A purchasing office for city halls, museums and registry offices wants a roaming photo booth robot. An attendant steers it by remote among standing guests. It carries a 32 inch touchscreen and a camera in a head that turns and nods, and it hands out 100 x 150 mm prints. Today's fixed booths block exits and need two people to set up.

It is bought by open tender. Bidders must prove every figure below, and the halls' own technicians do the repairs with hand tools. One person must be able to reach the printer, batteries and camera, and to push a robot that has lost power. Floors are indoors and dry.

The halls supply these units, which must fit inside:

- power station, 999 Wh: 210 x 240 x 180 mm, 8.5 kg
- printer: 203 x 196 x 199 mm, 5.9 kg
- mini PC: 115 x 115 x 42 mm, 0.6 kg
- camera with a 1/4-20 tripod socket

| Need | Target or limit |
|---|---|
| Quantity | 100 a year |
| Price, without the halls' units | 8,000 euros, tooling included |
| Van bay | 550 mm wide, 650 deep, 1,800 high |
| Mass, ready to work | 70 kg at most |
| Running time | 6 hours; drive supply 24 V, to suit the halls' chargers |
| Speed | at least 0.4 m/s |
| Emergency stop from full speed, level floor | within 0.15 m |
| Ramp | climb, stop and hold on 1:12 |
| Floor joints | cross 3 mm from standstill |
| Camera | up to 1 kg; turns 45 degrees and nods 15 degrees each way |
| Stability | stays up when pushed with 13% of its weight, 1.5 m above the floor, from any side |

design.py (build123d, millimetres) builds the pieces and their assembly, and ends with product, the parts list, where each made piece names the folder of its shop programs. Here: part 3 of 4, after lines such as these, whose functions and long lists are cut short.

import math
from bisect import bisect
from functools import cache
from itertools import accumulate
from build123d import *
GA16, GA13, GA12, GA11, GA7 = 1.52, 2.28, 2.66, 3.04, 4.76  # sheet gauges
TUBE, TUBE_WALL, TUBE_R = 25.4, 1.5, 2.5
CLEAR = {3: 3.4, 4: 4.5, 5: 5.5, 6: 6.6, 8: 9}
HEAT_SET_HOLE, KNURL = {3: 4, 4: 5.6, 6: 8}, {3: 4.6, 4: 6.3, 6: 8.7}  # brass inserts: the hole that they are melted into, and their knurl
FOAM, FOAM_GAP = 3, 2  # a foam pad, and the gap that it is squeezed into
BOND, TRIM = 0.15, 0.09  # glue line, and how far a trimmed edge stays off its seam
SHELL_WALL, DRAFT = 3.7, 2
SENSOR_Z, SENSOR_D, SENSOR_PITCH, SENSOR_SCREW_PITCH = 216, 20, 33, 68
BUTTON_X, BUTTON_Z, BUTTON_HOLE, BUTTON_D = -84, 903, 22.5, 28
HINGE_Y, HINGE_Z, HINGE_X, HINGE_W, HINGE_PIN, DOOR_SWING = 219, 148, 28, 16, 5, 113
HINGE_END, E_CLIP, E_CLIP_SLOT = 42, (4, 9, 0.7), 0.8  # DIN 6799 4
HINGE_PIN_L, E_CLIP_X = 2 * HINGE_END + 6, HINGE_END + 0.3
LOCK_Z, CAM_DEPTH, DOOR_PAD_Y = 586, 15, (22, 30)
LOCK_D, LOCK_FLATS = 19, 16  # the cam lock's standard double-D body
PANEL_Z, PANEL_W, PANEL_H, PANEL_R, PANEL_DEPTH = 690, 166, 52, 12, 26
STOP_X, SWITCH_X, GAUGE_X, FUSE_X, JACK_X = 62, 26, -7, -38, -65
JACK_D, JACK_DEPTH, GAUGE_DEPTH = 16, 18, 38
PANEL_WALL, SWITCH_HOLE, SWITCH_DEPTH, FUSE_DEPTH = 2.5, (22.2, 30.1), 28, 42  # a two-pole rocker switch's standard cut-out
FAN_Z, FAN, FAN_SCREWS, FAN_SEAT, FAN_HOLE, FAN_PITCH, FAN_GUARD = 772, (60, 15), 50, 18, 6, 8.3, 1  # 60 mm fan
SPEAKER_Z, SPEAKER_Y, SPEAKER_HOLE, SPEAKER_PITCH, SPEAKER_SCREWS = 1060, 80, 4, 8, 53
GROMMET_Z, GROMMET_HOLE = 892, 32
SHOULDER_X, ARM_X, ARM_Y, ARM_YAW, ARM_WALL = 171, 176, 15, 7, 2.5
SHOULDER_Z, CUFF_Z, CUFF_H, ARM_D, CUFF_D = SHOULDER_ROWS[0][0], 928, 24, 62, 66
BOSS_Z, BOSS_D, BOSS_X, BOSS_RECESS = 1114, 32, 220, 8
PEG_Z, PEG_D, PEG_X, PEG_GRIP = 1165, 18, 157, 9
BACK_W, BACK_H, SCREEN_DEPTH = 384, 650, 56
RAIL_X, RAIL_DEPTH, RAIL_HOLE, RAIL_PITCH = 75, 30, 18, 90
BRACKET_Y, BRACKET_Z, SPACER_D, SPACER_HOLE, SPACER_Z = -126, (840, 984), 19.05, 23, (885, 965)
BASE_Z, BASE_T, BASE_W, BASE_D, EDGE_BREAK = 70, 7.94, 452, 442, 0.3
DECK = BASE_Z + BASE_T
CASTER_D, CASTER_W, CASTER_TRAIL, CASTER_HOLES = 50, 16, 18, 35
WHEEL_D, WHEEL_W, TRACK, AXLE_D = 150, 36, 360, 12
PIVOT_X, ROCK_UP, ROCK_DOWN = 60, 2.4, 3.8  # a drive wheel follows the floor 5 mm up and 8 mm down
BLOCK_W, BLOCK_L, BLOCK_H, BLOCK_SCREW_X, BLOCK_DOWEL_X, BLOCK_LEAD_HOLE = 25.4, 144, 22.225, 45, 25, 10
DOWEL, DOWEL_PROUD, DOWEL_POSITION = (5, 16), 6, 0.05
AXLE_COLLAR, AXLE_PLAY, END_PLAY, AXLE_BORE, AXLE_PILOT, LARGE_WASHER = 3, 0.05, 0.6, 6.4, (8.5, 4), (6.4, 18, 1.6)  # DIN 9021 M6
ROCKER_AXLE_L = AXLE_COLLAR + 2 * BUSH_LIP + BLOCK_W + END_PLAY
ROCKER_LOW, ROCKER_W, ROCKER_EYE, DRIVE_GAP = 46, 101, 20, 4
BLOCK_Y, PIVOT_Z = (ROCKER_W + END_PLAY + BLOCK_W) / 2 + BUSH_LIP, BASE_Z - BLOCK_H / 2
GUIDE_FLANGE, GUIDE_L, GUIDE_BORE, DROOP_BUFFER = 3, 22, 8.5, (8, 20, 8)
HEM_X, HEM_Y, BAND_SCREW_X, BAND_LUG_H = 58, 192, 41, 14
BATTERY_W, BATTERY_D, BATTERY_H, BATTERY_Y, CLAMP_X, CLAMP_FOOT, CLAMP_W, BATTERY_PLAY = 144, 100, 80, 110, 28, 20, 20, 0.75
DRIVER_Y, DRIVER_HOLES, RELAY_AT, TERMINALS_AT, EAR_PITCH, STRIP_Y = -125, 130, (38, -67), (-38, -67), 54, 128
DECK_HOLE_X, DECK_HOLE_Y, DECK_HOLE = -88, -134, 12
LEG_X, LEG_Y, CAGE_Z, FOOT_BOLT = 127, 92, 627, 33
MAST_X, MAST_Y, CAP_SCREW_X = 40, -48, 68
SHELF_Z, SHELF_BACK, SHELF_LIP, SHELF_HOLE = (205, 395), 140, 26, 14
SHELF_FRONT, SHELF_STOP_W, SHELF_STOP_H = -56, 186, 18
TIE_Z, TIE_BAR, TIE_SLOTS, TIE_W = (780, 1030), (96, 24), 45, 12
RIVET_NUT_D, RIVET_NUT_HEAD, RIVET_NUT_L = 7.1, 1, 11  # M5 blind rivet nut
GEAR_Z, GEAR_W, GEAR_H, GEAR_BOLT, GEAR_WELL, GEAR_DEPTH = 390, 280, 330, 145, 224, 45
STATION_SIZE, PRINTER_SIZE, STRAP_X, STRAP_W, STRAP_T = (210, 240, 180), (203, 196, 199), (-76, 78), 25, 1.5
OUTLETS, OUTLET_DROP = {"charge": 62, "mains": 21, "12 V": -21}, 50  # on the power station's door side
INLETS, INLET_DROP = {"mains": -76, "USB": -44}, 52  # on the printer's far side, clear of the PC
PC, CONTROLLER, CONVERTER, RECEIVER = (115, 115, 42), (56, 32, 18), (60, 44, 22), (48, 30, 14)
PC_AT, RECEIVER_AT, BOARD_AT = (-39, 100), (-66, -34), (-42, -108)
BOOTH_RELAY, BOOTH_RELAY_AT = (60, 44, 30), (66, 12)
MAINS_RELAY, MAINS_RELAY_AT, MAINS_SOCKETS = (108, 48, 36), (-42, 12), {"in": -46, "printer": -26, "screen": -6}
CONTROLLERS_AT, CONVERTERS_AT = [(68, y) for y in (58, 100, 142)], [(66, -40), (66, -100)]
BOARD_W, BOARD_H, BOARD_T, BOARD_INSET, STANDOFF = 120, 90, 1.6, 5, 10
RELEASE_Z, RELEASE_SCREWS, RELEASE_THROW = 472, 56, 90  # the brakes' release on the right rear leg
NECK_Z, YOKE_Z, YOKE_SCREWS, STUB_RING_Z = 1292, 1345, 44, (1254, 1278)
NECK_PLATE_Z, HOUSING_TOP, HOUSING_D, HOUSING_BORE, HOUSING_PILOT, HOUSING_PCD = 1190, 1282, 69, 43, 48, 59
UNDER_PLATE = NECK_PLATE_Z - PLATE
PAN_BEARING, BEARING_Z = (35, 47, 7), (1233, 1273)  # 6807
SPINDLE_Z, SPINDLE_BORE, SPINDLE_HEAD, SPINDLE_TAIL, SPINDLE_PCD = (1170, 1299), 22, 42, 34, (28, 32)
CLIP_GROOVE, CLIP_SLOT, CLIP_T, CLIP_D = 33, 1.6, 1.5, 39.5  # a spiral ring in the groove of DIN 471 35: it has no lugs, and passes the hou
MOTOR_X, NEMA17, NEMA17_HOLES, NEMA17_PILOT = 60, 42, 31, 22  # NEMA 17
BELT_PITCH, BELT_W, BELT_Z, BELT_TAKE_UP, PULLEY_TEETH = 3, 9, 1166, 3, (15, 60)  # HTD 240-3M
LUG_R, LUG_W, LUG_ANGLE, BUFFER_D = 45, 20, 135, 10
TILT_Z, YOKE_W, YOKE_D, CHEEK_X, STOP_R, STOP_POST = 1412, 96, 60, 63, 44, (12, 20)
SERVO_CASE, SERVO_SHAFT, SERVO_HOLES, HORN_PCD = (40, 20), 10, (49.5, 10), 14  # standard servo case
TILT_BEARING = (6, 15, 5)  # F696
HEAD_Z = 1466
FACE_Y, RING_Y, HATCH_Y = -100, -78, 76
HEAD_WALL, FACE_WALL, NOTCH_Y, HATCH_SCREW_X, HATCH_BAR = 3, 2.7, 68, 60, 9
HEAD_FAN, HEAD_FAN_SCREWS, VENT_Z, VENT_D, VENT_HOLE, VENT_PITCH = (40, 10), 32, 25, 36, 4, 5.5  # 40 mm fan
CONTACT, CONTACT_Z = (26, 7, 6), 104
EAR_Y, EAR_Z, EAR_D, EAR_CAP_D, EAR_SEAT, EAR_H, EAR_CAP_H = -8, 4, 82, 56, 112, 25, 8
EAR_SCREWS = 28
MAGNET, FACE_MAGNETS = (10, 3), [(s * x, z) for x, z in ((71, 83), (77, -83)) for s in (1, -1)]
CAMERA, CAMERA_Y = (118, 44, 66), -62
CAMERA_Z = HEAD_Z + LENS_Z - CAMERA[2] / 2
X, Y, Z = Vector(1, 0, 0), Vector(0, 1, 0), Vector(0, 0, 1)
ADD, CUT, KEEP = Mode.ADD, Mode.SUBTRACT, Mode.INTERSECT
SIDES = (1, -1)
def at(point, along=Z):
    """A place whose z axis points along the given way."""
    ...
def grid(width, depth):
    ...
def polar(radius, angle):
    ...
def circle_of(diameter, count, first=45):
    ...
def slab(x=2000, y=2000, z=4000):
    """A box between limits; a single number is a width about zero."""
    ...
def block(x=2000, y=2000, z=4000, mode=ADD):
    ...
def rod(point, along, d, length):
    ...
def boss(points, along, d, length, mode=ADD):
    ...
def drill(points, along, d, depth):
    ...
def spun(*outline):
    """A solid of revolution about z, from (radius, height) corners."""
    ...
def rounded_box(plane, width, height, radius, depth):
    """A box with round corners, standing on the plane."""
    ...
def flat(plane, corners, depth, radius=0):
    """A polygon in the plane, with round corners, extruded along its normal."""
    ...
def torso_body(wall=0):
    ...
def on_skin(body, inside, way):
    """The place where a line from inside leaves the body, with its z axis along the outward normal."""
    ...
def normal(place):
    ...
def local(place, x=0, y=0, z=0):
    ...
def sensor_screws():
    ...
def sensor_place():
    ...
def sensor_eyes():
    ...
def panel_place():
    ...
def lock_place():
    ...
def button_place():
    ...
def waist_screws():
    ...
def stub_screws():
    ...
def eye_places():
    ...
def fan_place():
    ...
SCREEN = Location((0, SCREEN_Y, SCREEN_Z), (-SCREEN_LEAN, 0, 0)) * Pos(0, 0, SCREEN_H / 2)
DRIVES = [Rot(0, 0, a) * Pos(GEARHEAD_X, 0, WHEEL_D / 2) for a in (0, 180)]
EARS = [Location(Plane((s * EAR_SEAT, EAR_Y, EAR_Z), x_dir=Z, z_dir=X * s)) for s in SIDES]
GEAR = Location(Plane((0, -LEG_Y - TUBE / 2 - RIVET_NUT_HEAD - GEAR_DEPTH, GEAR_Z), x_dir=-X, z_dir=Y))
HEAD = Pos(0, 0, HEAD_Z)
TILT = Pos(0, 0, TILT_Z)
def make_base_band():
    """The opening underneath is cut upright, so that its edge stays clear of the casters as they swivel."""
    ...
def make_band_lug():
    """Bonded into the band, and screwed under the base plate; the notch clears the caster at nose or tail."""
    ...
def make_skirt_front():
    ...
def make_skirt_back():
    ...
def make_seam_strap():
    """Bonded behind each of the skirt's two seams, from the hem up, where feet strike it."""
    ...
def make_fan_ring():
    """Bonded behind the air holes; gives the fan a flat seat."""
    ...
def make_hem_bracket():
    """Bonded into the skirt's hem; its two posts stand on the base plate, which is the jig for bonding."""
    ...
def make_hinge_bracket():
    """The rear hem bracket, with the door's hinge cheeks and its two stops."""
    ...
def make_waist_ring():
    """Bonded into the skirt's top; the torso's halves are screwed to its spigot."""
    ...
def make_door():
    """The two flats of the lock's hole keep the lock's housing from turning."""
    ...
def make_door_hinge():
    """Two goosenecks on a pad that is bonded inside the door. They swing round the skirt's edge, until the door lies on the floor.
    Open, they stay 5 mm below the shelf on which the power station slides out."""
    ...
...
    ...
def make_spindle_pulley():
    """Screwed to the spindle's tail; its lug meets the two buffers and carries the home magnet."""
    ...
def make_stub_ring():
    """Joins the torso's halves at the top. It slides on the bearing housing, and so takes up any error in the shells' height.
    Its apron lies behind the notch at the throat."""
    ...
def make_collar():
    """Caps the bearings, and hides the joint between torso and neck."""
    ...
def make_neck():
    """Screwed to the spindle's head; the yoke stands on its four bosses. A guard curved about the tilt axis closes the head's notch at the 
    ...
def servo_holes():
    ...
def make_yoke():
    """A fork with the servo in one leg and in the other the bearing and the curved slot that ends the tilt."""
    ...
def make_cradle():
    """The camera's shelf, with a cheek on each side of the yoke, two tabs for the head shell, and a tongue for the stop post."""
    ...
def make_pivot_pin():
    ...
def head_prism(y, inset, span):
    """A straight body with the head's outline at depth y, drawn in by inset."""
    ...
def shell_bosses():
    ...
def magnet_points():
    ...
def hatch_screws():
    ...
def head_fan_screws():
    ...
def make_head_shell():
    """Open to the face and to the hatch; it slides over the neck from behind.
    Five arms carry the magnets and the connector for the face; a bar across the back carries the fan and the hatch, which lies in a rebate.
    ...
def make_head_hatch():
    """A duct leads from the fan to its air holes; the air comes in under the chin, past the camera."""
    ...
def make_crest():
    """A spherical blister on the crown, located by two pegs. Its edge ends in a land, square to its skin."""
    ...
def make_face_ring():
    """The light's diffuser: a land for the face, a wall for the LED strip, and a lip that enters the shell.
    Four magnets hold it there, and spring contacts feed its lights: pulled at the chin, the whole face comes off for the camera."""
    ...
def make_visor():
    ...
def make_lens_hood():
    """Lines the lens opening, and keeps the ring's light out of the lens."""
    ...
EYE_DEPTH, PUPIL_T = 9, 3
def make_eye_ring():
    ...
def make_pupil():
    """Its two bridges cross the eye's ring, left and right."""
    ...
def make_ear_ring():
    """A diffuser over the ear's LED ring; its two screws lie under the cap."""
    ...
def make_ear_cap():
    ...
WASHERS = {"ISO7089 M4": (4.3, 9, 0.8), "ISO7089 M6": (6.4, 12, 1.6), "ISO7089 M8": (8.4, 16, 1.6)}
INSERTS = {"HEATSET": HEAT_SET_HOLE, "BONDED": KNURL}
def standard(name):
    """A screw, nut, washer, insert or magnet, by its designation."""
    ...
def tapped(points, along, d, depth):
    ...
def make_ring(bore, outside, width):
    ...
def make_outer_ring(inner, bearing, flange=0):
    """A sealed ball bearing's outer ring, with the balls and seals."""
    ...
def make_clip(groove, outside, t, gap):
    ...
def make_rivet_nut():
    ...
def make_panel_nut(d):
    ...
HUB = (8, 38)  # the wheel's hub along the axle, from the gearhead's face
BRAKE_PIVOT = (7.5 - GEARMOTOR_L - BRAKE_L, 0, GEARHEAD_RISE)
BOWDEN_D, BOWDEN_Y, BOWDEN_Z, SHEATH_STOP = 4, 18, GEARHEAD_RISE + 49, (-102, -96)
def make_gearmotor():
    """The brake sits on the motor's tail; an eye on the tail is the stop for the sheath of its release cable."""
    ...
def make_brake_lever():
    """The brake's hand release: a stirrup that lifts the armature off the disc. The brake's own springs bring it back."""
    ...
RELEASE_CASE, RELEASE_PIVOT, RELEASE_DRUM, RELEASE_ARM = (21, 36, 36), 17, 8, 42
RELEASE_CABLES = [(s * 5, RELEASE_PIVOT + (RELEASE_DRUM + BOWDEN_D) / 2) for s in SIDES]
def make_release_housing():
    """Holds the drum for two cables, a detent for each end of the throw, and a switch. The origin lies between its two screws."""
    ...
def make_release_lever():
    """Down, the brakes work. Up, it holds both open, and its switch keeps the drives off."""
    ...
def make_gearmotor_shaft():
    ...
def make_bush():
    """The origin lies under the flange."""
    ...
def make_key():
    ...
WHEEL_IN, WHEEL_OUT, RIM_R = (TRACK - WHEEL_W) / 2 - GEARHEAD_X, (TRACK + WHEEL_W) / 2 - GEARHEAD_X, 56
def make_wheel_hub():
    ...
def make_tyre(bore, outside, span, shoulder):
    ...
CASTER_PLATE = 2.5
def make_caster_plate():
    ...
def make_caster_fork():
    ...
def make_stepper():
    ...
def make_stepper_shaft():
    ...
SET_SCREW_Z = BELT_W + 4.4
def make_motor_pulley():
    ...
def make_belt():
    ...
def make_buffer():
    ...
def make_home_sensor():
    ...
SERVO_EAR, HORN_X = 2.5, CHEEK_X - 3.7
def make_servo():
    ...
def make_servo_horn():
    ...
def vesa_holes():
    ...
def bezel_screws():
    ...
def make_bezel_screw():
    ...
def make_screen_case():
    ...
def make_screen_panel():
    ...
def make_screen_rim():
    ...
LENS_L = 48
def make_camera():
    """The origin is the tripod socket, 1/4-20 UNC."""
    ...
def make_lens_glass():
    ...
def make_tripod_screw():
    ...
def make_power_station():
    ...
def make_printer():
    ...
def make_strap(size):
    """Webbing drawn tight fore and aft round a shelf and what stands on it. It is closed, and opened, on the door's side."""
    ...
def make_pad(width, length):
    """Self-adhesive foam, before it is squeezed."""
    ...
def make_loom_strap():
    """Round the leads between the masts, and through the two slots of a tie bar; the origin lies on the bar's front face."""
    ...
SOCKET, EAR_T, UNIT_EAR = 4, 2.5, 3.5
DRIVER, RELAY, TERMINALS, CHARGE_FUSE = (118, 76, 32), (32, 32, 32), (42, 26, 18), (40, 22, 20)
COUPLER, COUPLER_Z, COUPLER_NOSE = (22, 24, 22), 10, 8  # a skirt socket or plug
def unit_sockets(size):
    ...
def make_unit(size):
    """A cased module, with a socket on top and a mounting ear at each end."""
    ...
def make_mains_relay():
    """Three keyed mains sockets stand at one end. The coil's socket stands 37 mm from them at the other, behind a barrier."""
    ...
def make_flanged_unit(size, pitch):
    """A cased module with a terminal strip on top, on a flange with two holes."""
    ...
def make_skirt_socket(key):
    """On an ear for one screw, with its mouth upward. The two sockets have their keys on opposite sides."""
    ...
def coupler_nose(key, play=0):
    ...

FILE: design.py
def make_skirt_plug(key):
    w, d, h = COUPLER
    with BuildPart() as piece:
        add([rounded_box(Plane((0, d / 2, 0)), w, d, 2, h), coupler_nose(key)])
    return piece.part


def make_face_contact():
    """One half of the face's connector; the origin lies in the face where the two meet."""
    with BuildPart() as contact:
        block(CONTACT[0], (0, CONTACT[2]), CONTACT[1])
    return contact.part


def make_battery():
    with BuildPart() as battery:
        block(BATTERY_W, BATTERY_D, (0, BATTERY_H))
        fillet(battery.edges(), 3)
        block((46, 66), (-4, 18), (BATTERY_H, BATTERY_H + 10))
    return battery.part


def make_range_sensor():
    """An ultrasonic sender and receiver, between two tapped posts."""
    place = sensor_place()
    with BuildPart() as sensor:
        add(place * rounded_box(Plane.XY.offset(-22), SENSOR_SCREW_PITCH + 12, 28, 3, 11))
        add([eye * spun((0, -11), (9.7, -11), (9.7, -0.8), (8.5, -0.8), (8.5, -2), (0, -2)) for eye in sensor_eyes()])
        add([p * rod((0, 0, -SHELL_WALL - 0.06), -Z, 8, 10) for p in sensor_screws()])
        add([p * rod((0, 0, 0), -Z, 3, 13) for p in sensor_screws()], mode=CUT)
    return sensor.part


def make_speaker():
    with BuildPart() as speaker:
        add([rounded_box(Plane.XY, 64, 64, 6, 2.5), spun((0, 0), (28, 0), (28, 3), (18, 13), (21, 13), (21, 23), (0, 23))])
        add(spun((0, 0), (26, 0), (9, 9), (0, 6)), mode=CUT)
        drill(grid(SPEAKER_SCREWS, SPEAKER_SCREWS), Z, CLEAR[3], 2.5)
    return speaker.part


def make_stop_button():
    with BuildPart() as button:
        add(spun((0, -40), (10, -40), (10, -14), (11, -14), (11, 0), (14.5, 0), (14.5, 8), (9, 10), (9, 17), (16, 18), (16, 25), (12, 29), (0, 30)))
    return button.part


def make_battery_gauge():
    with BuildPart() as gauge:
        add(spun((0, -GAUGE_DEPTH), (10, -GAUGE_DEPTH), (10, -14), (11, -14), (11, 0), (14.5, 0), (14.5, 9), (13.5, 10), (12, 10), (12, 9), (0, 9)))
    return gauge.part


def make_chest_button():
    with BuildPart() as button:
        add(spun((0, -22), (9, -22), (9, -14), (11, -14), (11, 0), (BUTTON_D / 2, 0), (BUTTON_D / 2, 1.5), (12.5, 3), (10.5, 3), (10, 1.5), (0, 1.5)))
    return button.part


SWITCH_TABS = (11, 12)


def make_main_switch():
    """A spring arm at each end catches behind the panel."""
    (w, h), catch = (size / 2 for size in SWITCH_HOLE), -PANEL_WALL - 0.05
    arm = [(h - 2.6, -18), (h + 0.5, catch - 0.5), (h + 0.5, catch), (h - 0.05, catch), (h - 0.05, -0.8), (h - 1, -0.8), (h - 0.8, -4), (h - 2.6, -13)]
    with BuildPart() as switch:
        add([slab(2 * w - 0.3, 2 * h - 5, (-20, 0)), slab(2 * w + 3, 2 * h + 3, (0, 2)), flat(Plane.YZ.offset(-10), [(-11, 2), (11, 2), (11, 6.5), (-11, 3)], 20)])
        for s in SIDES:
            add(flat(Plane.YZ.offset(-3.5), [(s * y, z) for y, z in arm], 7))
        add([Pos(x, y) * slab(6.3, 0.8, (-SWITCH_DEPTH, -20)) for x, y in grid(*SWITCH_TABS)])
    return switch.part

def make_fuse_holder():
    with BuildPart() as holder:
        add(spun((0, -FUSE_DEPTH), (5, -FUSE_DEPTH), (5, -10), (6, -10), (6, 0), (7.5, 0), (7.5, 3), (6, 3), (6, 10), (0, 10)))
    return holder.part


def make_fan(size, screws):
    side, depth = size
    hub = round(0.22 * side)
    with BuildPart() as fan:
        add(rounded_box(Plane.XY, side, side, 4, depth))
        add(spun((hub, 0), (side / 2 - 1.5, 0), (side / 2 - 1.5, depth), (hub, depth)), mode=CUT)
        add([Rot(0, 0, a) * slab(side - 2, 3, (depth - 2, depth)) for a in (45, 135)])
        add([Rot(0, 0, 360 * k / 7) * Pos(0, 0, depth / 2 - 1) * Rot(40, 0, 0) * slab((hub - 2, side / 2 - 3.5), depth - 2, 1) for k in range(7)])
        drill(grid(screws, screws), Z, CLEAR[3], depth)
    return fan.part


def make_fan_guard():
    """Keeps fingers and leads out of the fan, on the side that the service door lays open."""
    with BuildPart() as guard:
        add([make_ring(d - 3, d, FAN_GUARD) for d in (16, 28, 40, 52)])
        add([Rot(0, 0, a) * slab(FAN_SCREWS * math.sqrt(2), 3, (0, FAN_GUARD)) for a in (45, 135)])
        boss(grid(FAN_SCREWS, FAN_SCREWS), Z, 8, FAN_GUARD)
        drill(grid(FAN_SCREWS, FAN_SCREWS), Z, CLEAR[3], FAN_GUARD)
    return guard.part


def make_earth_lug():
    with BuildPart() as lug:
        boss([(0, 0, 0)], Z, 10, 0.8)
        block(4, (0, 14), (0, 0.8))
        block(4, (7, 14), (0, 4))
        drill([(0, 0, 0)], Z, 5.3, 0.8)
    return lug.part


def make_charge_socket():
    """Drawn with its cap on."""
    r = JACK_D / 2
    with BuildPart() as socket:
        add(spun((0, -JACK_DEPTH), (r - 2, -JACK_DEPTH), (r - 2, -10), (r, -10), (r, 0), (r + 1.5, 0), (r + 1.5, 2), (r + 2, 2), (r + 2, 9), (r + 1, 10), (0, 10)))
    return socket.part


def make_lock_housing():
    r = LOCK_D / 2
    with BuildPart() as housing:
        add(spun((6.5, -13), (r, -13), (r, 0), (12, 0), (12, 1.5), (10, 3), (6.5, 3)))
        for s in SIDES:
            block((s * LOCK_FLATS / 2, s * LOCK_D), z=(-13, 0), mode=CUT)
    return housing.part


def make_lock_barrel():
    with BuildPart() as barrel:
        boss([(0, 0, 3)], -Z, 12.9, CAM_DEPTH + 3.2)
        block(7, 7, (-CAM_DEPTH - 2.5, 0))
        block(1.6, 8, (-4, 3), CUT)
        drill([(0, 0, -CAM_DEPTH - 3)], Z, 4, 10)
    return barrel.part


def make_lock_cam():
    with BuildPart() as cam:
        add(rounded_box(Plane((0, 18, -CAM_DEPTH - 0.2), x_dir=X, z_dir=-Z), 18, 56, 8, 2.5))
        block(7.1, 7.1, mode=CUT)
    return cam.part


def make_grommet(hole, wall):
    r, groove = hole / 2, -wall
    with BuildPart() as grommet:
        add(spun((r - 3, 2), (r + 3, 2), (r + 3, 0), (r, 0), (r, groove), (r + 1.2, groove), (r - 1, groove - 2.5), (r - 3, groove - 2.5)))
    return grommet.part


def make_skirt_light():
    with BuildPart() as light:
        add(rounded_box(Plane.XY.offset(-5), 150, 12, 1, 5))
    return light.part


def make_face_light():
    span = (RING_Y - 11, RING_Y - 3)
    with BuildPart() as strip:
        add(head_prism(FACE_Y, 5, span))
        add(head_prism(FACE_Y, 7 - BOND, (FACE_Y, RING_Y)), mode=CUT)
    return strip.part


# ================================================================ leads
def lead(d, colour, *way, bend=3.5):
    """A cable through corners, which are rounded to so many diameters. A corner is a point on the base, or (body, point)."""
    bodies, points = zip(*[(p[0], Vector(p[1])) if isinstance(tuple(p)[0], str) else ("base", Vector(p)) for p in way])
    ways = [(b - a).normalized() for a, b in zip(points, points[1:])]
    through = [(bodies[0], points[0], ways[0])]
    for k in range(1, len(points) - 1):
        before, after = (points[k] - points[k - 1]).length, (points[k + 1] - points[k]).length
        back = max(bend * d * math.tan(math.radians(ways[k - 1].get_angle(ways[k])) / 2), 2)
        back = min(back, before * (0.9 if k == 1 else 0.49), after * (0.9 if k == len(points) - 2 else 0.49))
        through += [(bodies[k], points[k] - ways[k - 1] * back, ways[k - 1]), (bodies[k], points[k] + ways[k] * back, ways[k])]
    through.append((bodies[-1], points[-1], ways[-1]))
    return {"d": d, "finish": colour + " rubber", "through": [[body, [round(v, 1) for v in p], [round(v, 3) for v in w]] for body, p, w in through]}


def socket_of(size, middle, end, shift=0):
    """Where a lead meets one of a unit's two sockets on the gear plate."""
    x, y = unit_sockets(size)[end]
    return local(GEAR, middle[0] + x, middle[1] + y + shift, size[2] + SOCKET)


def plug(name):
    """Where a lead meets one of the control board's plugs."""
    x, y = BOARD_PLUGS[name]
    return local(GEAR, BOARD_AT[0] + x, BOARD_AT[1] + y, STANDOFF - GA13 + BOARD_T + 7)


def out(point, y):
    """A socket on the gear plate, and the corner over it."""
    return [point, Vector(point.X, y, point.Z)]


def hop(a, b, y):
    return out(a, y) + out(b, y)[::-1]


def riser(point, y, lane):
    """From a socket on the gear plate, straight up past the cross rail, and into a lane between the masts."""
    return [*out(point, y), (point.X, y, CAGE_Z), (lane[0], y + 10, 690), (*lane, 735)]


def through_neck(lane, x, y):
    """From a lane between the masts, up the hollow spindle and through the yoke."""
    return [(*lane, 1080), (x, y, 1135), ("neck", (x, y, YOKE_Z + 14))]


def behind_panel(x, depth, y=0, corner=70):
    """A terminal so far behind the switch panel, and the corner behind it."""
    return [local(panel_place(), x, y, -PANEL_DEPTH - run) for run in (depth, corner)]


def to_screen(lane, x, z):
    """From a lane between the masts, through the chest's grommet to the screen's sockets."""
    return [(*lane, GROMMET_Z + z - 40), (x, -66, GROMMET_Z + z), (x, -140, GROMMET_Z + z), local(SCREEN, 2 * x, SCREEN_DEPTH + 6, z - 5)]


def in_head(*points):
    return [("head", Vector(p) + Z * HEAD_Z) for p in points]


def to_ear(s, y):
    return in_head((s * 80, EAR_Y + y / 2, EAR_Z), (s * (EAR_SEAT + 17), EAR_Y + y / 2, EAR_Z), (s * (EAR_SEAT + 17), EAR_Y + 7.5 * y, EAR_Z), (s * (EAR_SEAT + 3), EAR_Y + 7.5 * y, EAR_Z))


def to_eye(k, side):
    return in_head(local(eye_places()[k], 0, side * 15, -EYE_DEPTH - 28), local(eye_places()[k], 0, side * 15, -EYE_DEPTH - 4))


# The control board's plugs, from its middle.
BOARD_PLUGS = {"supply": (42, -36), "wheels": (10, -38), "relay": (-14, -38), "range": (-36, -38), "radio": (-38, 38), "home": (-16, 38),
               "servo": (4, 38), "stepper": (24, 38), "servo supply": (41, 38), "charger": (-38, -25), "link": (-32, 24)}


if __name__ == "__main__":
    PANEL = panel_place() * Pos(0, 0, -PANEL_DEPTH)
    BEHIND_PANEL = PANEL * Pos(0, 0, -PANEL_WALL)
    LOCK, BUTTON = lock_place() * Pos(0, 0, 0.08), button_place() * Pos(0, 0, 0.65)
    BOARD = GEAR * Pos(*BOARD_AT, STANDOFF - GA13)
    CAMERA_PLACE = Pos(0, CAMERA_Y, CAMERA_Z)
    SPEAKER = Location(Plane((0, SPEAKER_Y, SPEAKER_Z), x_dir=X, z_dir=-Y))
    CASTERS = [Pos(x, y, 0) for x, y in caster_points()]
    LEGS = grid(2 * LEG_X, 2 * LEG_Y)
    RIVET_NUTS = [at((x - math.copysign(TUBE / 2, x), y, z + SHELF_HOLE), X * -x) for z in SHELF_Z for x, y in LEGS]
    RIVET_NUTS += [at((x, -LEG_Y - TUBE / 2, GEAR_Z + z), -Y) for x, z in grid(2 * LEG_X, 2 * GEAR_BOLT)]
    RIVET_NUTS += [Location(Plane((LEG_X, LEG_Y + TUBE / 2, GEAR_Z - GEAR_BOLT), x_dir=-X, z_dir=Y))]
    EARTH = RIVET_NUTS[-1] * Pos(0, 0, RIVET_NUT_HEAD)
    SOCKET_NUTS = [at((s * LEG_X, LEG_Y + TUBE / 2, GEAR_Z + GEAR_BOLT), Y) for s in SIDES]
    RELEASE_NUTS = [at((-LEG_X, LEG_Y + TUBE / 2, RELEASE_Z + s * RELEASE_SCREWS / 2), Y) for s in SIDES]
    RIVET_NUTS += SOCKET_NUTS + RELEASE_NUTS
    RELEASE = Pos(-LEG_X, LEG_Y + TUBE / 2 + RIVET_NUT_HEAD, RELEASE_Z)
    SKIRT_SOCKETS = [Pos(local(nut, z=RIVET_NUT_HEAD)) for nut in SOCKET_NUTS]
    SKIRT_PLUGS = [socket * Pos(0, 0, COUPLER_Z + COUPLER[2]) for socket in SKIRT_SOCKETS]
    FAN_PLACE = fan_place() * Pos(0, 0, -FAN_SEAT) * Rot(0, 180, 0)
    STATION = Pos(0, SHELF_FRONT + STATION_SIZE[1], SHELF_Z[0])
    TIES = [Pos(0, MAST_Y - TUBE / 2 - GA12, z) for z in TIE_Z]
    CLAMPS = [Pos(s * CLAMP_X, BATTERY_Y, DECK + GA16) for s in SIDES]
    EYES = [HEAD * eye * Pos(0, 0, -1) for eye in eye_places()]
    HALF_TURNS = [Rot(0, 0, a) for a in (0, 180)]
    TILT_SEAT = TILT * at((-YOKE_W / 2 - 1.2, 0, 0), X)
    BLOCKS = [Pos(0, s * BLOCK_Y, PIVOT_Z) for s in SIDES]
    PIVOTS = [at((x, y, PIVOT_Z), Y * -y) for x, y in grid(2 * PIVOT_X, ROCKER_W + 2 * ROCKER_AXLE_L)]
    HEAD_FAN_PLACE = HEAD * Location(Plane((0, HATCH_Y - HATCH_BAR, VENT_Z), x_dir=X, z_dir=-Y))
    CONTACT_PLACE = HEAD * Pos(0, RING_Y, CONTACT_Z)

    # Standard parts: designation, and the place of each copy.
    FIXINGS = {
        "Caster screw": ("ISO7380 M5x8", [at((x, y, BASE_Z - CASTER_PLATE), -Z) for x, y in caster_screws()]),
        "Band screw": ("ISO7380 M5x20", [at((x, y, BASE_Z - BAND_LUG_H), -Z) for x, y in grid(2 * BAND_SCREW_X, 2 * HEM_Y)]),
        "Hem screw": ("ISO4762 M6x20", [at((x, y, BASE_Z), -Z) for x, y in grid(2 * HEM_X, 2 * HEM_Y)]),
        "Hem insert": ("HEATSET M6x12", [at((x, y, DECK), -Z) for x, y in grid(2 * HEM_X, 2 * HEM_Y)]),
        "Block dowel": ("ISO2338 {}x{}".format(*DOWEL), [at((x, y, BASE_Z + DOWEL_PROUD), -Z) for x, y in block_holes(BLOCK_DOWEL_X)]),
        "Block washer": ("ISO7089 M6", [at((x, y, BASE_Z - BLOCK_H), -Z) for x, y in block_holes(BLOCK_SCREW_X)]),
        "Block screw": ("ISO7380 M6x30", [at((x, y, BASE_Z - BLOCK_H - WASHERS["ISO7089 M6"][2]), -Z) for x, y in block_holes(BLOCK_SCREW_X)]),
        "Rocker bolt": ("ISO4762 M6x50", [pivot * at((0, 0, 0), -Z) for pivot in PIVOTS]),
        "Rocker nut": ("ISO7040 M6", [pivot * Pos(0, 0, ROCKER_AXLE_L + GA7 + LARGE_WASHER[2]) for pivot in PIVOTS]),
        "Spring stud": ("ISO4017 M8x80", [at((x, y, BASE_Z), -Z) for x, y in spring_studs()]),
        "Guide washer": ("ISO7089 M8", [Pos(x, y, GUIDE_Z) for x, y in spring_studs()]),
        "Preload nut": ("ISO7040 M8", [Pos(x, y, GUIDE_Z + WASHERS["ISO7089 M8"][2]) for x, y in spring_studs()]),
        "Gearhead screw": ("ISO7380 M5x16", [drive * at((GA7, y, z), X) for drive in DRIVES for y, z in gearhead_holes()]),
        "Axle screw": ("ISO4762 M5x12", [drive * at((HUB[1] + 1.5, 0, 0), X) for drive in DRIVES]),
        "Deck screw": ("ISO7380 M4x8", [Pos(x, y, DECK + EAR_T) for x, y in deck_unit_screws()]),
        "Clamp screw": ("ISO7380 M4x8", [Pos(x, y, DECK + 2 * GA16) for x, y in clamp_screws()]),
        "Foot bolt": ("ISO4762 M8x25", [Pos(x, y, LEG_Z) for x, y in foot_bolts()]),
        "Foot nut": ("ISO7040 M8", [at((x, y, BASE_Z), -Z) for x, y in foot_bolts()]),
        "Shelf screw": ("ISO7380 M5x12", [nut * Pos(0, 0, RIVET_NUT_HEAD + GA16) for nut in RIVET_NUTS[:8]]),
        "Gear plate screw": ("ISO7380 M5x12", [nut * Pos(0, 0, RIVET_NUT_HEAD + GA13) for nut in RIVET_NUTS[8:12]]),
        "Earth screw": ("ISO7380 M5x12", [EARTH * Pos(0, 0, 0.8)]),
        "Socket screw": ("ISO7380 M5x12", [nut * Pos(0, 0, RIVET_NUT_HEAD + EAR_T) for nut in SOCKET_NUTS]),
        "Release screw": ("ISO7380 M5x12", [nut * Pos(0, 0, RIVET_NUT_HEAD + EAR_T) for nut in RELEASE_NUTS]),
        "Unit nut": ("CLINCH M3", [GEAR * at((x, y, -GA13), -Z) for x, y in gear_screws()]),
        "Unit screw": ("ISO7380 M3x8", [GEAR * Pos(x, y, UNIT_EAR) for x, y in gear_screws()]),
        "Standoff": (f"STANDOFF M3x{STANDOFF}", [BOARD * Pos(x, y, -STANDOFF) for x, y in board_holes()]),
        "Board screw": ("ISO7380 M3x6", [BOARD * Pos(x, y, BOARD_T) for x, y in board_holes()]),
        "Sensor screw": ("ISO10642 M3x10", sensor_screws()),
        "Cam screw": ("ISO7380 M4x8", [LOCK * at((0, 0, -CAM_DEPTH - 3.7), -Z)]),
        "Fan screw": ("TAPPING 2.9x22", [FAN_PLACE * Pos(x, y, FAN[1] + FAN_GUARD) for x, y in grid(FAN_SCREWS, FAN_SCREWS)]),
        "Waist insert": ("BONDED M4x8", [p * Pos(0, 0, -SHELL_WALL - 0.5) for p in waist_screws()]),
        "Waist screw": ("ISO10642 M4x12", waist_screws()),
        "Mast screw": ("ISO4762 M6x16", [at((x, y + TUBE_WALL, z), Y) for x, y, z in spacer_points()]),
        "Bracket screw": ("ISO4762 M6x16", [at((x, BRACKET_Y - GA12, z), -Y) for x, _, z in spacer_points()]),
        "Rail nut": ("CLINCH M6", [at((s * (RAIL_X - GA12), y, z), X * -s) for s in SIDES for y, z in rail_screws()]),
        "Rail screw": ("ISO7380 M6x12", [at((s * (RAIL_X + GA12), y, z), X * s) for s in SIDES for y, z in rail_screws()]),
        "VESA screw": ("ISO7380 M6x12", [SCREEN * at((x, y + GA12, z), Y) for x, y, z in vesa_holes()]),
        "Speaker screw": ("TAPPING 2.9x9.5", [SPEAKER * Pos(x, y, 2.5) for x, y in grid(SPEAKER_SCREWS, SPEAKER_SCREWS)]),
        "Shoulder insert": ("HEATSET M6x12", [at((s * PEG_X, ARM_Y, BOSS_Z), X * s) for s in SIDES]),
        "Shoulder bolt": ("ISO4762 M6x70", [at((s * (BOSS_X - BOSS_RECESS + 1.6), ARM_Y, BOSS_Z), X * s) for s in SIDES]),
        "Cap screw": ("ISO4762 M5x12", [Pos(x, y, NECK_PLATE_Z) for x, y in CAP_SCREWS]),
        "Housing screw": ("ISO7380 M4x16", [at((x, y, UNDER_PLATE), -Z) for x, y in circle_of(HOUSING_PCD, 4)]),
        "Motor screw": ("ISO4762 M3x10", [at((x, y, UNDER_PLATE), -Z) for x, y in motor_screws()]),
        "Set screw": ("ISO4026 M3x5", [at((MOTOR_X + 7, 0, BELT_Z + SET_SCREW_Z), X)]),
        "Pulley screw": ("ISO4762 M3x12", [at((x, y, BELT_Z - 1.8), -Z) for x, y in circle_of(SPINDLE_PCD[0], 3, 0)]),
        "Sensor nut": ("ISO4035 M8x1", [Pos(*polar(LUG_R, LUG_ANGLE), NECK_PLATE_Z)]),
        "Home magnet": ("MAGNET 6x3", [Pos(*polar(LUG_R, LUG_ANGLE), BELT_Z + BELT_W + 2)]),
        "Collar screw": ("ISO7380 M4x16", [Pos(x, y, HOUSING_TOP + 6) for x, y in circle_of(HOUSING_PCD, 4)]),
        "Stub insert": ("HEATSET M3x4", [p * Pos(0, 0, -SHELL_WALL - 0.5) for p in stub_screws()]),
        "Stub screw": ("ISO10642 M3x8", stub_screws()),
        "Neck washer": ("ISO7089 M4", [Pos(x, y, SPINDLE_Z[1] + 6) for x, y in circle_of(SPINDLE_PCD[1], 4, 0)]),
        "Neck screw": ("ISO4762 M4x16", [Pos(x, y, SPINDLE_Z[1] + 6.8) for x, y in circle_of(SPINDLE_PCD[1], 4, 0)]),
        "Neck insert": ("HEATSET M4x8", [Pos(x, y, YOKE_Z) for x, y in grid(YOKE_SCREWS, YOKE_SCREWS)]),
        "Yoke screw": ("ISO7380 M4x10", [Pos(x, y, YOKE_Z + GA11) for x, y in grid(YOKE_SCREWS, YOKE_SCREWS)]),
        "Servo screw": ("ISO7380 M3x6", [TILT * at((YOKE_W / 2 + SERVO_EAR, y, z), X) for y, z in servo_holes()]),
        "Horn screw": ("ISO7380 M3x6", [TILT * at((CHEEK_X + GA11, y, z), X) for y, z in circle_of(HORN_PCD, 4)]),
        "Pivot screw": ("ISO7380 M4x10", [TILT * at((-CHEEK_X - GA11, 0, 0), -X)]),
        "Stop screw": ("ISO7380 M6x12", [TILT * at((-CHEEK_X - GA11, 0, -STOP_R), -X)]),
        "Shell magnet": ("MAGNET {}x{}".format(*MAGNET), [HEAD * at(p, Y) for p in magnet_points()]),
        "Face magnet": ("MAGNET {}x{}".format(*MAGNET), [HEAD * at(p, -Y) for p in magnet_points()]),
        "Shell insert": ("BONDED M4x8", [HEAD * at(p, -Y) for p in shell_bosses()]),
        "Shell screw": ("ISO4762 M4x10", [HEAD * at((x, y - GA11, z), -Y) for x, y, z in shell_bosses()]),
        "Hatch insert": ("BONDED M3x6", [HEAD * at(p, Y) for p in hatch_screws()]),
        "Hatch screw": ("ISO4762 M3x8", [HEAD * at((x, y + 3, z), Y) for x, y, z in hatch_screws()]),
        "Head fan insert": ("BONDED M3x6", [HEAD * at(p, -Y) for p in head_fan_screws()]),
        "Head fan screw": ("ISO7380 M3x16", [HEAD * at((x, y - HEAD_FAN[1], z), -Y) for x, y, z in head_fan_screws()]),
        "Ear insert": ("BONDED M3x4", [HEAD * ear * Pos(s * EAR_SCREWS / 2, 0) for ear in EARS for s in SIDES]),
        "Ear screw": ("ISO4762 M3x10", [HEAD * ear * Pos(s * EAR_SCREWS / 2, 0, 5) for ear in EARS for s in SIDES]),
    }

    def copies(piece, places):
        return [place * piece for place in places]

    def fixings(name):
        return copies(standard(FIXINGS[name][0]), FIXINGS[name][1])

    assembly = Compound(children=[
        Pos(0, 0, BASE_Z) * make_base_plate(),  # Base plate-1
        make_base_band(),  # Base band-1
        *copies(make_band_lug(), HALF_TURNS),  # Band lug
        *copies(make_skirt_light(), [Pos(0, s * STRIP_Y, BASE_Z) for s in SIDES]),  # Skirt light
        Pos(DECK_HOLE_X, DECK_HOLE_Y, DECK) * make_grommet(DECK_HOLE, BASE_T),  # Deck grommet-1
        *copies(make_caster_plate(), CASTERS),  # Caster plate
        *copies(make_caster_fork(), CASTERS),  # Caster fork
        *copies(make_tyre(6.1, CASTER_D, (-CASTER_W / 2, CASTER_W / 2), 5), [c * Pos(0, CASTER_TRAIL, CASTER_D / 2) for c in CASTERS]),  # Caster wheel
        *copies(make_rocker(), HALF_TURNS),  # Rocker
        *copies(make_pivot_block(), BLOCKS),  # Pivot block
        *copies(make_bush(), [place * at((x, y, 0), Y * y) for place in BLOCKS for x, y in grid(2 * PIVOT_X, BLOCK_W)]),  # Pivot bush
        *copies(make_rocker_axle(), PIVOTS),  # Rocker axle
        *copies(make_ring(*LARGE_WASHER), [pivot * Pos(0, 0, ROCKER_AXLE_L + GA7) for pivot in PIVOTS]),  # Rocker washer
        *copies(make_ring(*DROOP_BUFFER), [Pos(x, y, DECK) for x, y in spring_studs()]),  # Rocker buffer
        *copies(make_drive_spring(), [Pos(x, y, SPRING_Z) for x, y in spring_studs()]),  # Drive spring
        *copies(make_spring_guide(), [at((x, y, GUIDE_Z), -Z) for x, y in spring_studs()]),  # Spring guide
        *copies(make_gearmotor(), DRIVES),  # Gearmotor
        *copies(make_brake_lever(), DRIVES),  # Brake lever
        *copies(make_gearmotor_shaft(), DRIVES),  # Gearmotor shaft
        *copies(make_key(), DRIVES),  # Wheel key
        *copies(make_wheel_hub(), DRIVES),  # Wheel hub
        *copies(make_tyre(2 * RIM_R, WHEEL_D, (WHEEL_IN, WHEEL_OUT), 8), DRIVES),  # Tyre
        *copies(make_ring(5.3, 20, 1.5), [drive * at((HUB[1], 0, 0), X) for drive in DRIVES]),  # Axle washer
        Pos(0, BATTERY_Y, DECK) * make_battery_tray(),  # Battery tray-1
        Pos(0, BATTERY_Y, DECK + GA16) * make_battery(),  # Battery-1
        *copies(make_battery_clamp(), CLAMPS),  # Battery clamp
        *copies(make_pad(CLAMP_W, BATTERY_D - 10), [clamp * Pos(0, 0, BATTERY_H + FOAM_GAP - FOAM) for clamp in CLAMPS]),  # Battery pad
        Pos(0, DRIVER_Y, DECK) * make_flanged_unit(DRIVER, DRIVER_HOLES),  # Wheel driver-1
        Pos(*RELAY_AT, DECK) * make_flanged_unit(RELAY, EAR_PITCH),  # Stop relay-1
        Pos(*TERMINALS_AT, DECK) * make_flanged_unit(TERMINALS, EAR_PITCH),  # Terminal block-1
        Pos(0, 0, DECK) * Rot(0, 0, 90) * make_flanged_unit(CHARGE_FUSE, EAR_PITCH),  # Charge fuse-1
        *copies(make_foot(), [Pos(x, y, DECK) * HALF_TURNS[x < 0] for x, y in LEGS]),  # Foot
        *copies(make_leg(), [Pos(x, y, LEG_Z) for x, y in LEGS]),  # Leg
        *copies(make_side_rail(), [Pos(s * LEG_X, SIDE_RAIL_L / 2, CAGE_Z - TUBE / 2) * Rot(90, 0, 0) for s in SIDES]),  # Side rail
        Pos(-CROSS_RAIL_L / 2, MAST_Y, CAGE_Z - TUBE / 2) * Rot(0, 90, 0) * make_cross_rail(),  # Cross rail-1
        *copies(make_mast(), [Pos(s * MAST_X, MAST_Y, CAGE_Z) for s in SIDES]),  # Mast
        Pos(0, MAST_Y, CAP_Z) * make_mast_cap(),  # Mast cap-1
        *copies(make_tie_bar(), [tie * Rot(-90, 0, 0) for tie in TIES]),  # Tie bar
        *copies(make_loom_strap(), TIES),  # Loom strap
        *copies(make_rivet_nut(), RIVET_NUTS),  # Rivet nut
        EARTH * make_earth_lug(),  # Earth lug-1
        SKIRT_SOCKETS[0] * make_skirt_socket(1),  # Power socket-1
        SKIRT_PLUGS[0] * make_skirt_plug(1),  # Power plug-1
        SKIRT_SOCKETS[1] * make_skirt_socket(-1),  # Signal socket-1
        SKIRT_PLUGS[1] * make_skirt_plug(-1),  # Signal plug-1
        RELEASE * make_release_housing(),  # Release housing-1
        RELEASE * make_release_lever(),  # Release lever-1
        *copies(make_shelf(), [Pos(0, 0, z) for z in SHELF_Z]),  # Shelf
        STATION * make_power_station(),  # Power station-1
        Pos(STRAP_X[0], 0, SHELF_Z[0]) * make_strap(STATION_SIZE),  # Station strap-1
        Pos(0, SHELF_FRONT + PRINTER_SIZE[1], SHELF_Z[1]) * make_printer(),  # Printer-1
        Pos(STRAP_X[1], 0, SHELF_Z[1]) * make_strap(PRINTER_SIZE),  # Printer strap-1
        GEAR * make_gear_plate(),  # Gear plate-1
        BOARD * make_control_board(),  # Control board-1
        GEAR * Pos(*PC_AT) * make_unit(PC),  # Mini PC-1
        GEAR * Pos(*RECEIVER_AT) * make_unit(RECEIVER),  # Radio receiver-1
        GEAR * Pos(*BOOTH_RELAY_AT) * make_unit(BOOTH_RELAY),  # Booth relay-1
        GEAR * Pos(*MAINS_RELAY_AT) * make_mains_relay(),  # Mains relay-1
        *copies(make_unit(CONTROLLER), [GEAR * Pos(*p) for p in CONTROLLERS_AT]),  # Light controller
        GEAR * Pos(*CONVERTERS_AT[0]) * make_unit(CONVERTER),  # Light converter-1
        GEAR * Pos(*CONVERTERS_AT[1]) * make_unit(CONVERTER),  # Servo converter-1
        make_skirt_front(),  # Skirt front-1
        make_skirt_back(),  # Skirt back-1
        Rot(0, 0, 180) * make_hem_bracket(),  # Hem bracket-1
        make_hinge_bracket(),  # Hinge bracket-1
        *copies(make_seam_strap(), HALF_TURNS),  # Seam strap
        make_waist_ring(),  # Waist ring-1
        make_fan_ring(),  # Fan ring-1
        FAN_PLACE * make_fan(FAN, FAN_SCREWS),  # Fan-1
        FAN_PLACE * Pos(0, 0, FAN[1]) * make_fan_guard(),  # Finger guard-1
        make_range_sensor(),  # Range sensor-1
        make_door(),  # Door-1
        make_door_hinge(),  # Door hinge-1
        at((0, HINGE_Y, HINGE_Z), X) * make_hinge_pin(),  # Hinge pin-1
        *copies(make_clip(*E_CLIP, 3.3), [Location(Plane((s * (E_CLIP_X + 0.05), HINGE_Y, HINGE_Z), x_dir=Y, z_dir=X * s)) for s in SIDES]),  # Hinge clip
        make_print_chute(),  # Print chute-1
        make_lock_keeper(),  # Lock keeper-1
        lock_place() * Pos(0, sum(DOOR_PAD_Y) / 2, -KEEPER_LIP) * make_pad(30, DOOR_PAD_Y[1] - DOOR_PAD_Y[0]),  # Door pad-1
        LOCK * make_lock_housing(),  # Lock housing-1
        LOCK * make_lock_barrel(),  # Lock barrel-1
        LOCK * make_lock_cam(),  # Lock cam-1
        LOCK * at((0, 0, -CAM_DEPTH - 2.7), -Z) * make_ring(4.3, 12, 1),  # Cam washer-1
        LOCK * Pos(0, 0, -SHELL_WALL - 0.26) * make_panel_nut(19),  # Lock nut-1
        make_switch_panel(),  # Switch panel-1
        PANEL * Pos(STOP_X, 0) * make_stop_button(),  # Stop button-1
        PANEL * Pos(SWITCH_X, 0) * make_main_switch(),  # Main switch-1
        PANEL * Pos(GAUGE_X, 0) * make_battery_gauge(),  # Battery gauge-1

        PANEL * Pos(FUSE_X, 0) * make_fuse_holder(),  # Fuse holder-1
        BEHIND_PANEL * Pos(FUSE_X, 0) * make_panel_nut(12),  # Fuse nut-1
        PANEL * Pos(JACK_X, 0) * make_charge_socket(),  # Charge socket-1
        BEHIND_PANEL * Pos(JACK_X, 0) * make_panel_nut(JACK_D),  # Socket nut-1
        BUTTON * make_chest_button(),  # Chest button-1
        *copies(make_panel_nut(22), [BEHIND_PANEL * Pos(STOP_X, 0), BUTTON * Pos(0, 0, -SHELL_WALL - 1.9), BEHIND_PANEL * Pos(GAUGE_X, 0)]),  # Button nut
        make_torso_front(),  # Torso front-1
        make_torso_back(),  # Torso back-1
        on_skin(torso_body(), (0, 0, GROMMET_Z), -Y) * make_grommet(GROMMET_HOLE, SHELL_WALL + 1),  # Grommet-1
        make_speaker_ring(),  # Speaker ring-1
        SPEAKER * make_speaker(),  # Speaker-1
        make_left_shoulder_block(),  # Left shoulder block-1
        make_right_shoulder_block(),  # Right shoulder block-1
        make_left_shoulder(),  # Left shoulder-1
        make_right_shoulder(),  # Right shoulder-1
        *copies(make_ring(*LARGE_WASHER), [at((s * (BOSS_X - BOSS_RECESS), ARM_Y, BOSS_Z), X * s) for s in SIDES]),  # Shoulder washer
        *copies(make_upper_arm(), [Pos(s * ARM_X, ARM_Y, CUFF_Z) * HALF_TURNS[s < 0] for s in SIDES]),  # Upper arm
        *copies(make_forearm(), [Pos(s * ARM_X, ARM_Y, CUFF_Z) * Rot(0, 0, -s * ARM_YAW) for s in SIDES]),  # Forearm
        *copies(make_screen_spacer(), [at(p, -Y) for p in spacer_points()]),  # Screen spacer
        Pos(0, BRACKET_Y, sum(BRACKET_Z) / 2) * make_chest_bracket(),  # Chest bracket-1
        *copies(make_screen_rail(), [SCREEN * Pos(0, SCREEN_DEPTH, 0) * Rot(0, a, 0) for a in (0, 180)]),  # Screen rail
        SCREEN * make_screen_case(),  # Screen case-1
        SCREEN * make_screen_panel(),  # Screen panel-1
        SCREEN * make_screen_rim(),  # Screen rim-1
        *copies(make_bezel_screw(), [SCREEN * at(p, -Y) for p in bezel_screws()]),  # Bezel screw
        Pos(0, 0, UNDER_PLATE) * make_neck_plate(),  # Neck plate-1
        Pos(0, 0, NECK_PLATE_Z) * make_bearing_housing(),  # Bearing housing-1
        *copies(make_outer_ring(39, PAN_BEARING), [Pos(0, 0, z) for z in BEARING_Z]),  # Pan bearing outer
        *copies(make_ring(PAN_BEARING[0], 39, PAN_BEARING[2]), [Pos(0, 0, z) for z in BEARING_Z]),  # Pan bearing inner
        Pos(0, 0, BEARING_Z[0] + PAN_BEARING[2]) * make_bearing_sleeve(),  # Bearing sleeve-1
        Pos(0, 0, SPINDLE_Z[0]) * make_spindle(),  # Spindle-1
        Pos(0, 0, BEARING_Z[0] - CLIP_T) * make_ring(CLIP_GROOVE, CLIP_D, CLIP_T),  # Circlip-1
        Pos(0, 0, BELT_Z) * make_spindle_pulley(),  # Spindle pulley-1
        Pos(MOTOR_X, 0, NECK_PLATE_Z) * make_stepper(),  # Pan motor-1
        Pos(MOTOR_X, 0, NECK_PLATE_Z) * make_stepper_shaft(),  # Pan motor shaft-1
        Pos(MOTOR_X, 0, BELT_Z) * make_motor_pulley(),  # Motor pulley-1
        Pos(0, 0, BELT_Z) * make_belt(),  # Pan belt-1
        *copies(make_buffer(), [at((x, y, UNDER_PLATE), -Z) for x, y in BUFFERS]),  # Pan buffer
        Pos(*polar(LUG_R, LUG_ANGLE), UNDER_PLATE) * make_home_sensor(),  # Home sensor-1
        make_stub_ring(),  # Stub ring-1
        Pos(0, 0, HOUSING_TOP) * make_collar(),  # Collar-1
        Pos(0, 0, NECK_Z) * make_neck(),  # Neck-1
        TILT * make_yoke(),  # Yoke-1
        TILT * make_servo(),  # Tilt servo-1
        TILT * make_servo_horn(),  # Servo horn-1
        TILT_SEAT * make_outer_ring(9, TILT_BEARING, 1.2),  # Tilt bearing outer-1
        TILT_SEAT * make_ring(TILT_BEARING[0], 9, TILT_BEARING[2]),  # Tilt bearing inner-1
        TILT * at((-CHEEK_X, 0, 0), X) * make_pivot_pin(),  # Pivot pin-1
        TILT * make_cradle(),  # Cradle-1
        TILT * at((-CHEEK_X, 0, -STOP_R), X) * make_ring(6, *STOP_POST),  # Stop post-1
        CAMERA_PLACE * make_camera(),  # Camera-1
        CAMERA_PLACE * at((0, 9 - LENS_L - CAMERA[1] / 2, CAMERA[2] / 2), -Y) * make_lens_glass(),  # Camera lens-1
        CAMERA_PLACE * at((0, 0, -GA11), -Z) * make_tripod_screw(),  # Tripod screw-1
        HEAD * make_head_shell(),  # Head shell-1
        HEAD * make_head_hatch(),  # Head hatch-1
        HEAD_FAN_PLACE * make_fan(HEAD_FAN, HEAD_FAN_SCREWS),  # Head fan-1
        CONTACT_PLACE * make_face_contact(),  # Shell contact-1
        CONTACT_PLACE * Rot(0, 0, 180) * make_face_contact(),  # Face contact-1
        HEAD * make_crest(),  # Crest-1
        HEAD * make_face_ring(),  # Face ring-1
        HEAD * make_face_light(),  # Face light-1
        HEAD * make_visor(),  # Visor-1
        HEAD * make_lens_hood(),  # Lens hood-1
        *copies(make_eye_ring(), EYES),  # Eye ring
        *copies(make_pupil(), [eye * Pos(0, 0, -PUPIL_T) for eye in EYES]),  # Pupil
        *copies(make_ring(24, 37, 3), [eye * Pos(0, 0, -EYE_DEPTH - 3) for eye in EYES]),  # Eye light
        *copies(make_ring(52, 68, 3), [HEAD * ear for ear in EARS]),  # Ear light
        *copies(make_ear_ring(), [HEAD * ear for ear in EARS]),  # Ear ring
        *copies(make_ear_cap(), [HEAD * ear * Pos(0, 0, EAR_H) for ear in EARS]),  # Ear cap
        *fixings("Caster screw"),  # Caster screw
        *fixings("Band screw"),  # Band screw
        *fixings("Hem screw"),  # Hem screw
        *fixings("Hem insert"),  # Hem insert
        *fixings("Block dowel"),  # Block dowel
        *fixings("Block washer"),  # Block washer
        *fixings("Block screw"),  # Block screw
        *fixings("Rocker bolt"),  # Rocker bolt
        *fixings("Rocker nut"),  # Rocker nut
        *fixings("Spring stud"),  # Spring stud
        *fixings("Guide washer"),  # Guide washer
        *fixings("Preload nut"),  # Preload nut
        *fixings("Gearhead screw"),  # Gearhead screw
        *fixings("Axle screw"),  # Axle screw
        *fixings("Deck screw"),  # Deck screw
        *fixings("Clamp screw"),  # Clamp screw
        *fixings("Foot bolt"),  # Foot bolt
        *fixings("Foot nut"),  # Foot nut
        *fixings("Shelf screw"),  # Shelf screw
        *fixings("Gear plate screw"),  # Gear plate screw
        *fixings("Earth screw"),  # Earth screw
        *fixings("Unit nut"),  # Unit nut
        *fixings("Unit screw"),  # Unit screw
        *fixings("Standoff"),  # Standoff
        *fixings("Board screw"),  # Board screw
        *fixings("Sensor screw"),  # Sensor screw
        *fixings("Cam screw"),  # Cam screw
        *fixings("Socket screw"),  # Socket screw
        *fixings("Release screw"),  # Release screw
        *fixings("Fan screw"),  # Fan screw
        *fixings("Waist insert"),  # Waist insert
        *fixings("Waist screw"),  # Waist screw
        *fixings("Mast screw"),  # Mast screw
        *fixings("Bracket screw"),  # Bracket screw
        *fixings("Rail nut"),  # Rail nut
        *fixings("Rail screw"),  # Rail screw
        *fixings("VESA screw"),  # VESA screw
        *fixings("Speaker screw"),  # Speaker screw
        *fixings("Shoulder insert"),  # Shoulder insert
        *fixings("Shoulder bolt"),  # Shoulder bolt
        *fixings("Cap screw"),  # Cap screw
        *fixings("Housing screw"),  # Housing screw
        *fixings("Motor screw"),  # Motor screw
        *fixings("Set screw"),  # Set screw
        *fixings("Pulley screw"),  # Pulley screw
        *fixings("Sensor nut"),  # Sensor nut
        *fixings("Home magnet"),  # Home magnet
        *fixings("Collar screw"),  # Collar screw
        *fixings("Stub insert"),  # Stub insert
        *fixings("Stub screw"),  # Stub screw
        *fixings("Neck washer"),  # Neck washer
        *fixings("Neck screw"),  # Neck screw
        *fixings("Neck insert"),  # Neck insert
        *fixings("Yoke screw"),  # Yoke screw
        *fixings("Servo screw"),  # Servo screw
        *fixings("Horn screw"),  # Horn screw
        *fixings("Pivot screw"),  # Pivot screw
        *fixings("Stop screw"),  # Stop screw
        *fixings("Shell magnet"),  # Shell magnet
        *fixings("Face magnet"),  # Face magnet
        *fixings("Shell insert"),  # Shell insert
        *fixings("Shell screw"),  # Shell screw
        *fixings("Hatch insert"),  # Hatch insert
        *fixings("Hatch screw"),  # Hatch screw
        *fixings("Head fan insert"),  # Head fan insert
        *fixings("Head fan screw"),  # Head fan screw
        *fixings("Ear insert"),  # Ear insert
        *fixings("Ear screw"),  # Ear screw
    ])

    def made(name, material, finish):
        return {name: {"folder": name.lower().replace(" ", "_"), "material": material, "finish": finish}}

    def all_made(material, finish, *names):
        return {name: entry for n in names for name, entry in made(n, material, finish).items()}

    def bought(what, finish, grams, **more):
        return {"bought": what, "finish": finish, "grams": grams, **more}

    def fixing(designation):
        kind, size = designation.split()
        if kind not in INSERTS:
            return {"bought": designation}
        d, length = map(int, size[1:].split("x"))
        how = f"heat-set in a {HEAT_SET_HOLE[d]} hole" if kind == "HEATSET" else "bonded"
        return bought(f"knurled brass insert {size}, {KNURL[d]} over the knurl, {how}", "brass", round(0.0085 * standard(designation).volume, 1), threads=tapped([(0, 0, 0)], -Z, d, length))

    def of(name, *numbers):
        """Copies by number; all of a standard part's if none is given."""
        return [f"{name}-{k}" for k in numbers or range(1, len(FIXINGS[name][1]) + 1)]

    def put(names, way=None, travel=40, **more):
        step = {"put": [names] if isinstance(names, str) else names, **more}
        return {**step, "from": list(Vector(way)), "travel": travel} if way is not None else step

    def fit(name, *numbers, sense=1, travel=None):
        """Steps that bring standard parts in along their own axes."""
        size, places = FIXINGS[name]
        ways = {}
        for k in numbers or range(1, len(places) + 1):
            ways.setdefault(tuple(round(v * sense, 5) for v in normal(places[k - 1])), []).append(f"{name}-{k}")
        return [put(names, way, travel or standard(size).bounding_box().size.Z + 6) for way, names in ways.items()]

    def group(name, *steps):
        return {"group": name, "steps": list(steps)}

    def hinge(name, on, moves, point, axis, **more):
        return {"name": name, "type": "hinge", "on": on, "moves": moves, "at": list(point), "axis": list(axis), **more}

    WHITE, BLACK, NYLON, ALLOY = "white paint", "black paint", "light grey plastic", "aluminium"
    STEEL, SHEET_ALLOY, BAR_ALLOY = "mild steel S235", "aluminium 5052-H32", "aluminium 6061-T6"
    GEARMOTOR = "brushless geared motor 24 V 60 W 3000 rpm, 50:1 spur gearhead, Hall sensors, spring-applied brake 0.06 N m with release lever for a cable"
    RELEASE_LEVER = "latching hand lever with two Bowden cables and a cut-off switch"
    STEPPER, SERVO = "stepper motor NEMA 17, 0.4 N m at 1.2 A", "programmable metal-geared servo 7.4 V, 5.4 N m at stall, limited to 2.5 N m, with disc horn"
    TOUCHSCREEN, CASTER, DRIVE_WHEEL = "32 inch touch monitor 60 W with lit rim 12 V", "swivel caster 50 mm, 40 kg", "drive wheel 150 x 36, bore 12 with keyway"
    CAM_LOCK, MIRRORLESS = "cam lock, double-D body 19 x 16, quarter turn", "mirrorless camera with wide lens and 12 V supply adapter"
    POWER_COUPLER, SIGNAL_COUPLER = "keyed latching connector, 6 poles of 23 A", "keyed latching connector, 16 poles of 5 A"
    OPTIONS = {"printer": 5900, "station": 8500, "pc": 600, "camera": 620}
    HANDS = [("left", 1, 1), ("right", 2, -1)]
    FRONT, PANEL_OUT, DOOR_OUT, FAN_IN = normal(SCREEN * at((0, 0, 0), -Y)), normal(PANEL), normal(LOCK), normal(FAN_PLACE)
    EACH_CASTER = range(1, len(CASTERS) + 1)
    DOOR_COPIES = ["Door-1", "Door hinge-1", "Print chute-1", "Lock housing-1", "Lock nut-1"]
    LOCK_COPIES = ["Lock barrel-1", "Lock cam-1", "Cam washer-1", "Cam screw-1"]
    LANES = [(x, y) for y in (MAST_Y - 7, MAST_Y + 2, MAST_Y + 11) for x in (-18, -9, 0, 9, 18)]
    TOP_OF = {"driver": DECK + DRIVER[2], "relay": DECK + RELAY[2], "terminals": DECK + TERMINALS[2], "fuse": DECK + CHARGE_FUSE[2], "battery": DECK + GA16 + BATTERY_H + 5}
    MIDDLE_OF = {"driver": (0, DRIVER_Y + 22), "relay": RELAY_AT, "terminals": TERMINALS_AT, "fuse": (0, 0)}
    OUTLET_Z, INLET_Z = SHELF_Z[0] + STATION_SIZE[2] - OUTLET_DROP, SHELF_Z[1] + PRINTER_SIZE[2] - INLET_DROP
    OUTSIDE_LEGS, SLOT_Y = LEG_X + TUBE / 2 + 9, SHELF_FRONT - 13  # where leads pass the frame's sides, and the gap ahead of the shelves
    POWER, SIGNAL = 0, 1

    def over(unit, x, y, z):
        """A terminal on top of a unit on the base plate, and the corner over it."""
        u, v = MIDDLE_OF[unit]
        return [(u + x, v + y, TOP_OF[unit]), (u + x, v + y, z)]

    def under_socket(k, x, y, z):
        """Where a lead leaves a skirt socket downward, and the corner under it."""
        p = local(SKIRT_SOCKETS[k], x, y, COUPLER_Z)
        return [p, (p.X, p.Y, z)]

    def into_plug(k, x, y, z=620):
        p = local(SKIRT_PLUGS[k], x, y, COUPLER[2])
        return [(p.X, p.Y, z), p]

    def outlet(name, y):
        return [local(STATION, OUTLETS[name], -3, STATION_SIZE[2] - OUTLET_DROP), (OUTLETS[name], y, OUTLET_Z)]

    def round_frame(side, z):
        """Forward past the frame's side, and in behind a front leg."""
        return [(side * OUTSIDE_LEGS, LEG_Y + 22, z), (side * OUTSIDE_LEGS, SLOT_Y, z)]

    def to_printer(point, name, low):
        """From the gear plate down in a loop, which lets the printer be drawn out of the door before it is unplugged."""
        x, y = INLETS[name], SHELF_FRONT - 5
        return [*out(point, SLOT_Y - 7), (point.X, SLOT_Y - 7, low), (x, SLOT_Y - 7, low), (x, y - 24, INLET_Z), (x, y, INLET_Z)]

    def at_contact(side, x):
        """The back of the shell's (1) or the face's (-1) half of their connector, and the corner beyond it."""
        return in_head(*[(x, RING_Y + side * run, CONTACT_Z) for run in (CONTACT[2], 25)])

    def booth(end, shift=0, across=0):
        return socket_of(BOOTH_RELAY, BOOTH_RELAY_AT, end, shift) + X * across

    def mains(name):
        return local(GEAR, MAINS_RELAY_AT[0] + MAINS_SOCKETS[name], MAINS_RELAY_AT[1], MAINS_RELAY[2] + 2 * SOCKET)

    def switch_tab(pole, end, corner=70):
        return behind_panel(SWITCH_X + pole * SWITCH_TABS[0] / 2, SWITCH_DEPTH, end * SWITCH_TABS[1] / 2, corner)

    def at_release(x, y, z):
        """Where a lead or cable leaves the release's housing, up or down, and the corner beyond it."""
        p = local(RELEASE, x, y, math.copysign(RELEASE_CASE[2] / 2, z - RELEASE_Z))
        return [p, (p.X, p.Y, z)]

    def bowden(hand, k, *way):
        """From a brake's lever through the sheath's stop, out over the gearhead, and up to the release's drum."""
        lever, stop, corner = (local(DRIVES[k - 1], u, BOWDEN_Y, BOWDEN_Z) for u in (BRAKE_PIVOT[0], SHEATH_STOP[0] + 2, -70))
        end, under = at_release(*RELEASE_CABLES[k - 1], 405)
        return lead(BOWDEN_D, "black", (f"{hand} brake lever", lever), (f"{hand} rocker", stop), (f"{hand} rocker", corner), *way, under, end,
                    ("release lever", (end.X, end.Y, RELEASE_Z)), bend=10)

    def controller(k, end, shift=0):
        return socket_of(CONTROLLER, CONTROLLERS_AT[k], end, shift)

    def converter(k, end, shift=0):
        return socket_of(CONVERTER, CONVERTERS_AT[k], end, shift)

    def pc(end, shift):
        return socket_of(PC, PC_AT, end, shift)

    product = {
        "name": "Roaming photo booth robot, 32 inch screen",
        "yearly": 100,
        "pieces": {
            **all_made("ABS", WHITE, "Base band", "Skirt front", "Skirt back", "Door", "Torso front", "Torso back"),
            **all_made("resin", WHITE, "Head shell", "Head hatch", "Ear cap", "Left shoulder", "Right shoulder", "Upper arm", "Forearm"),
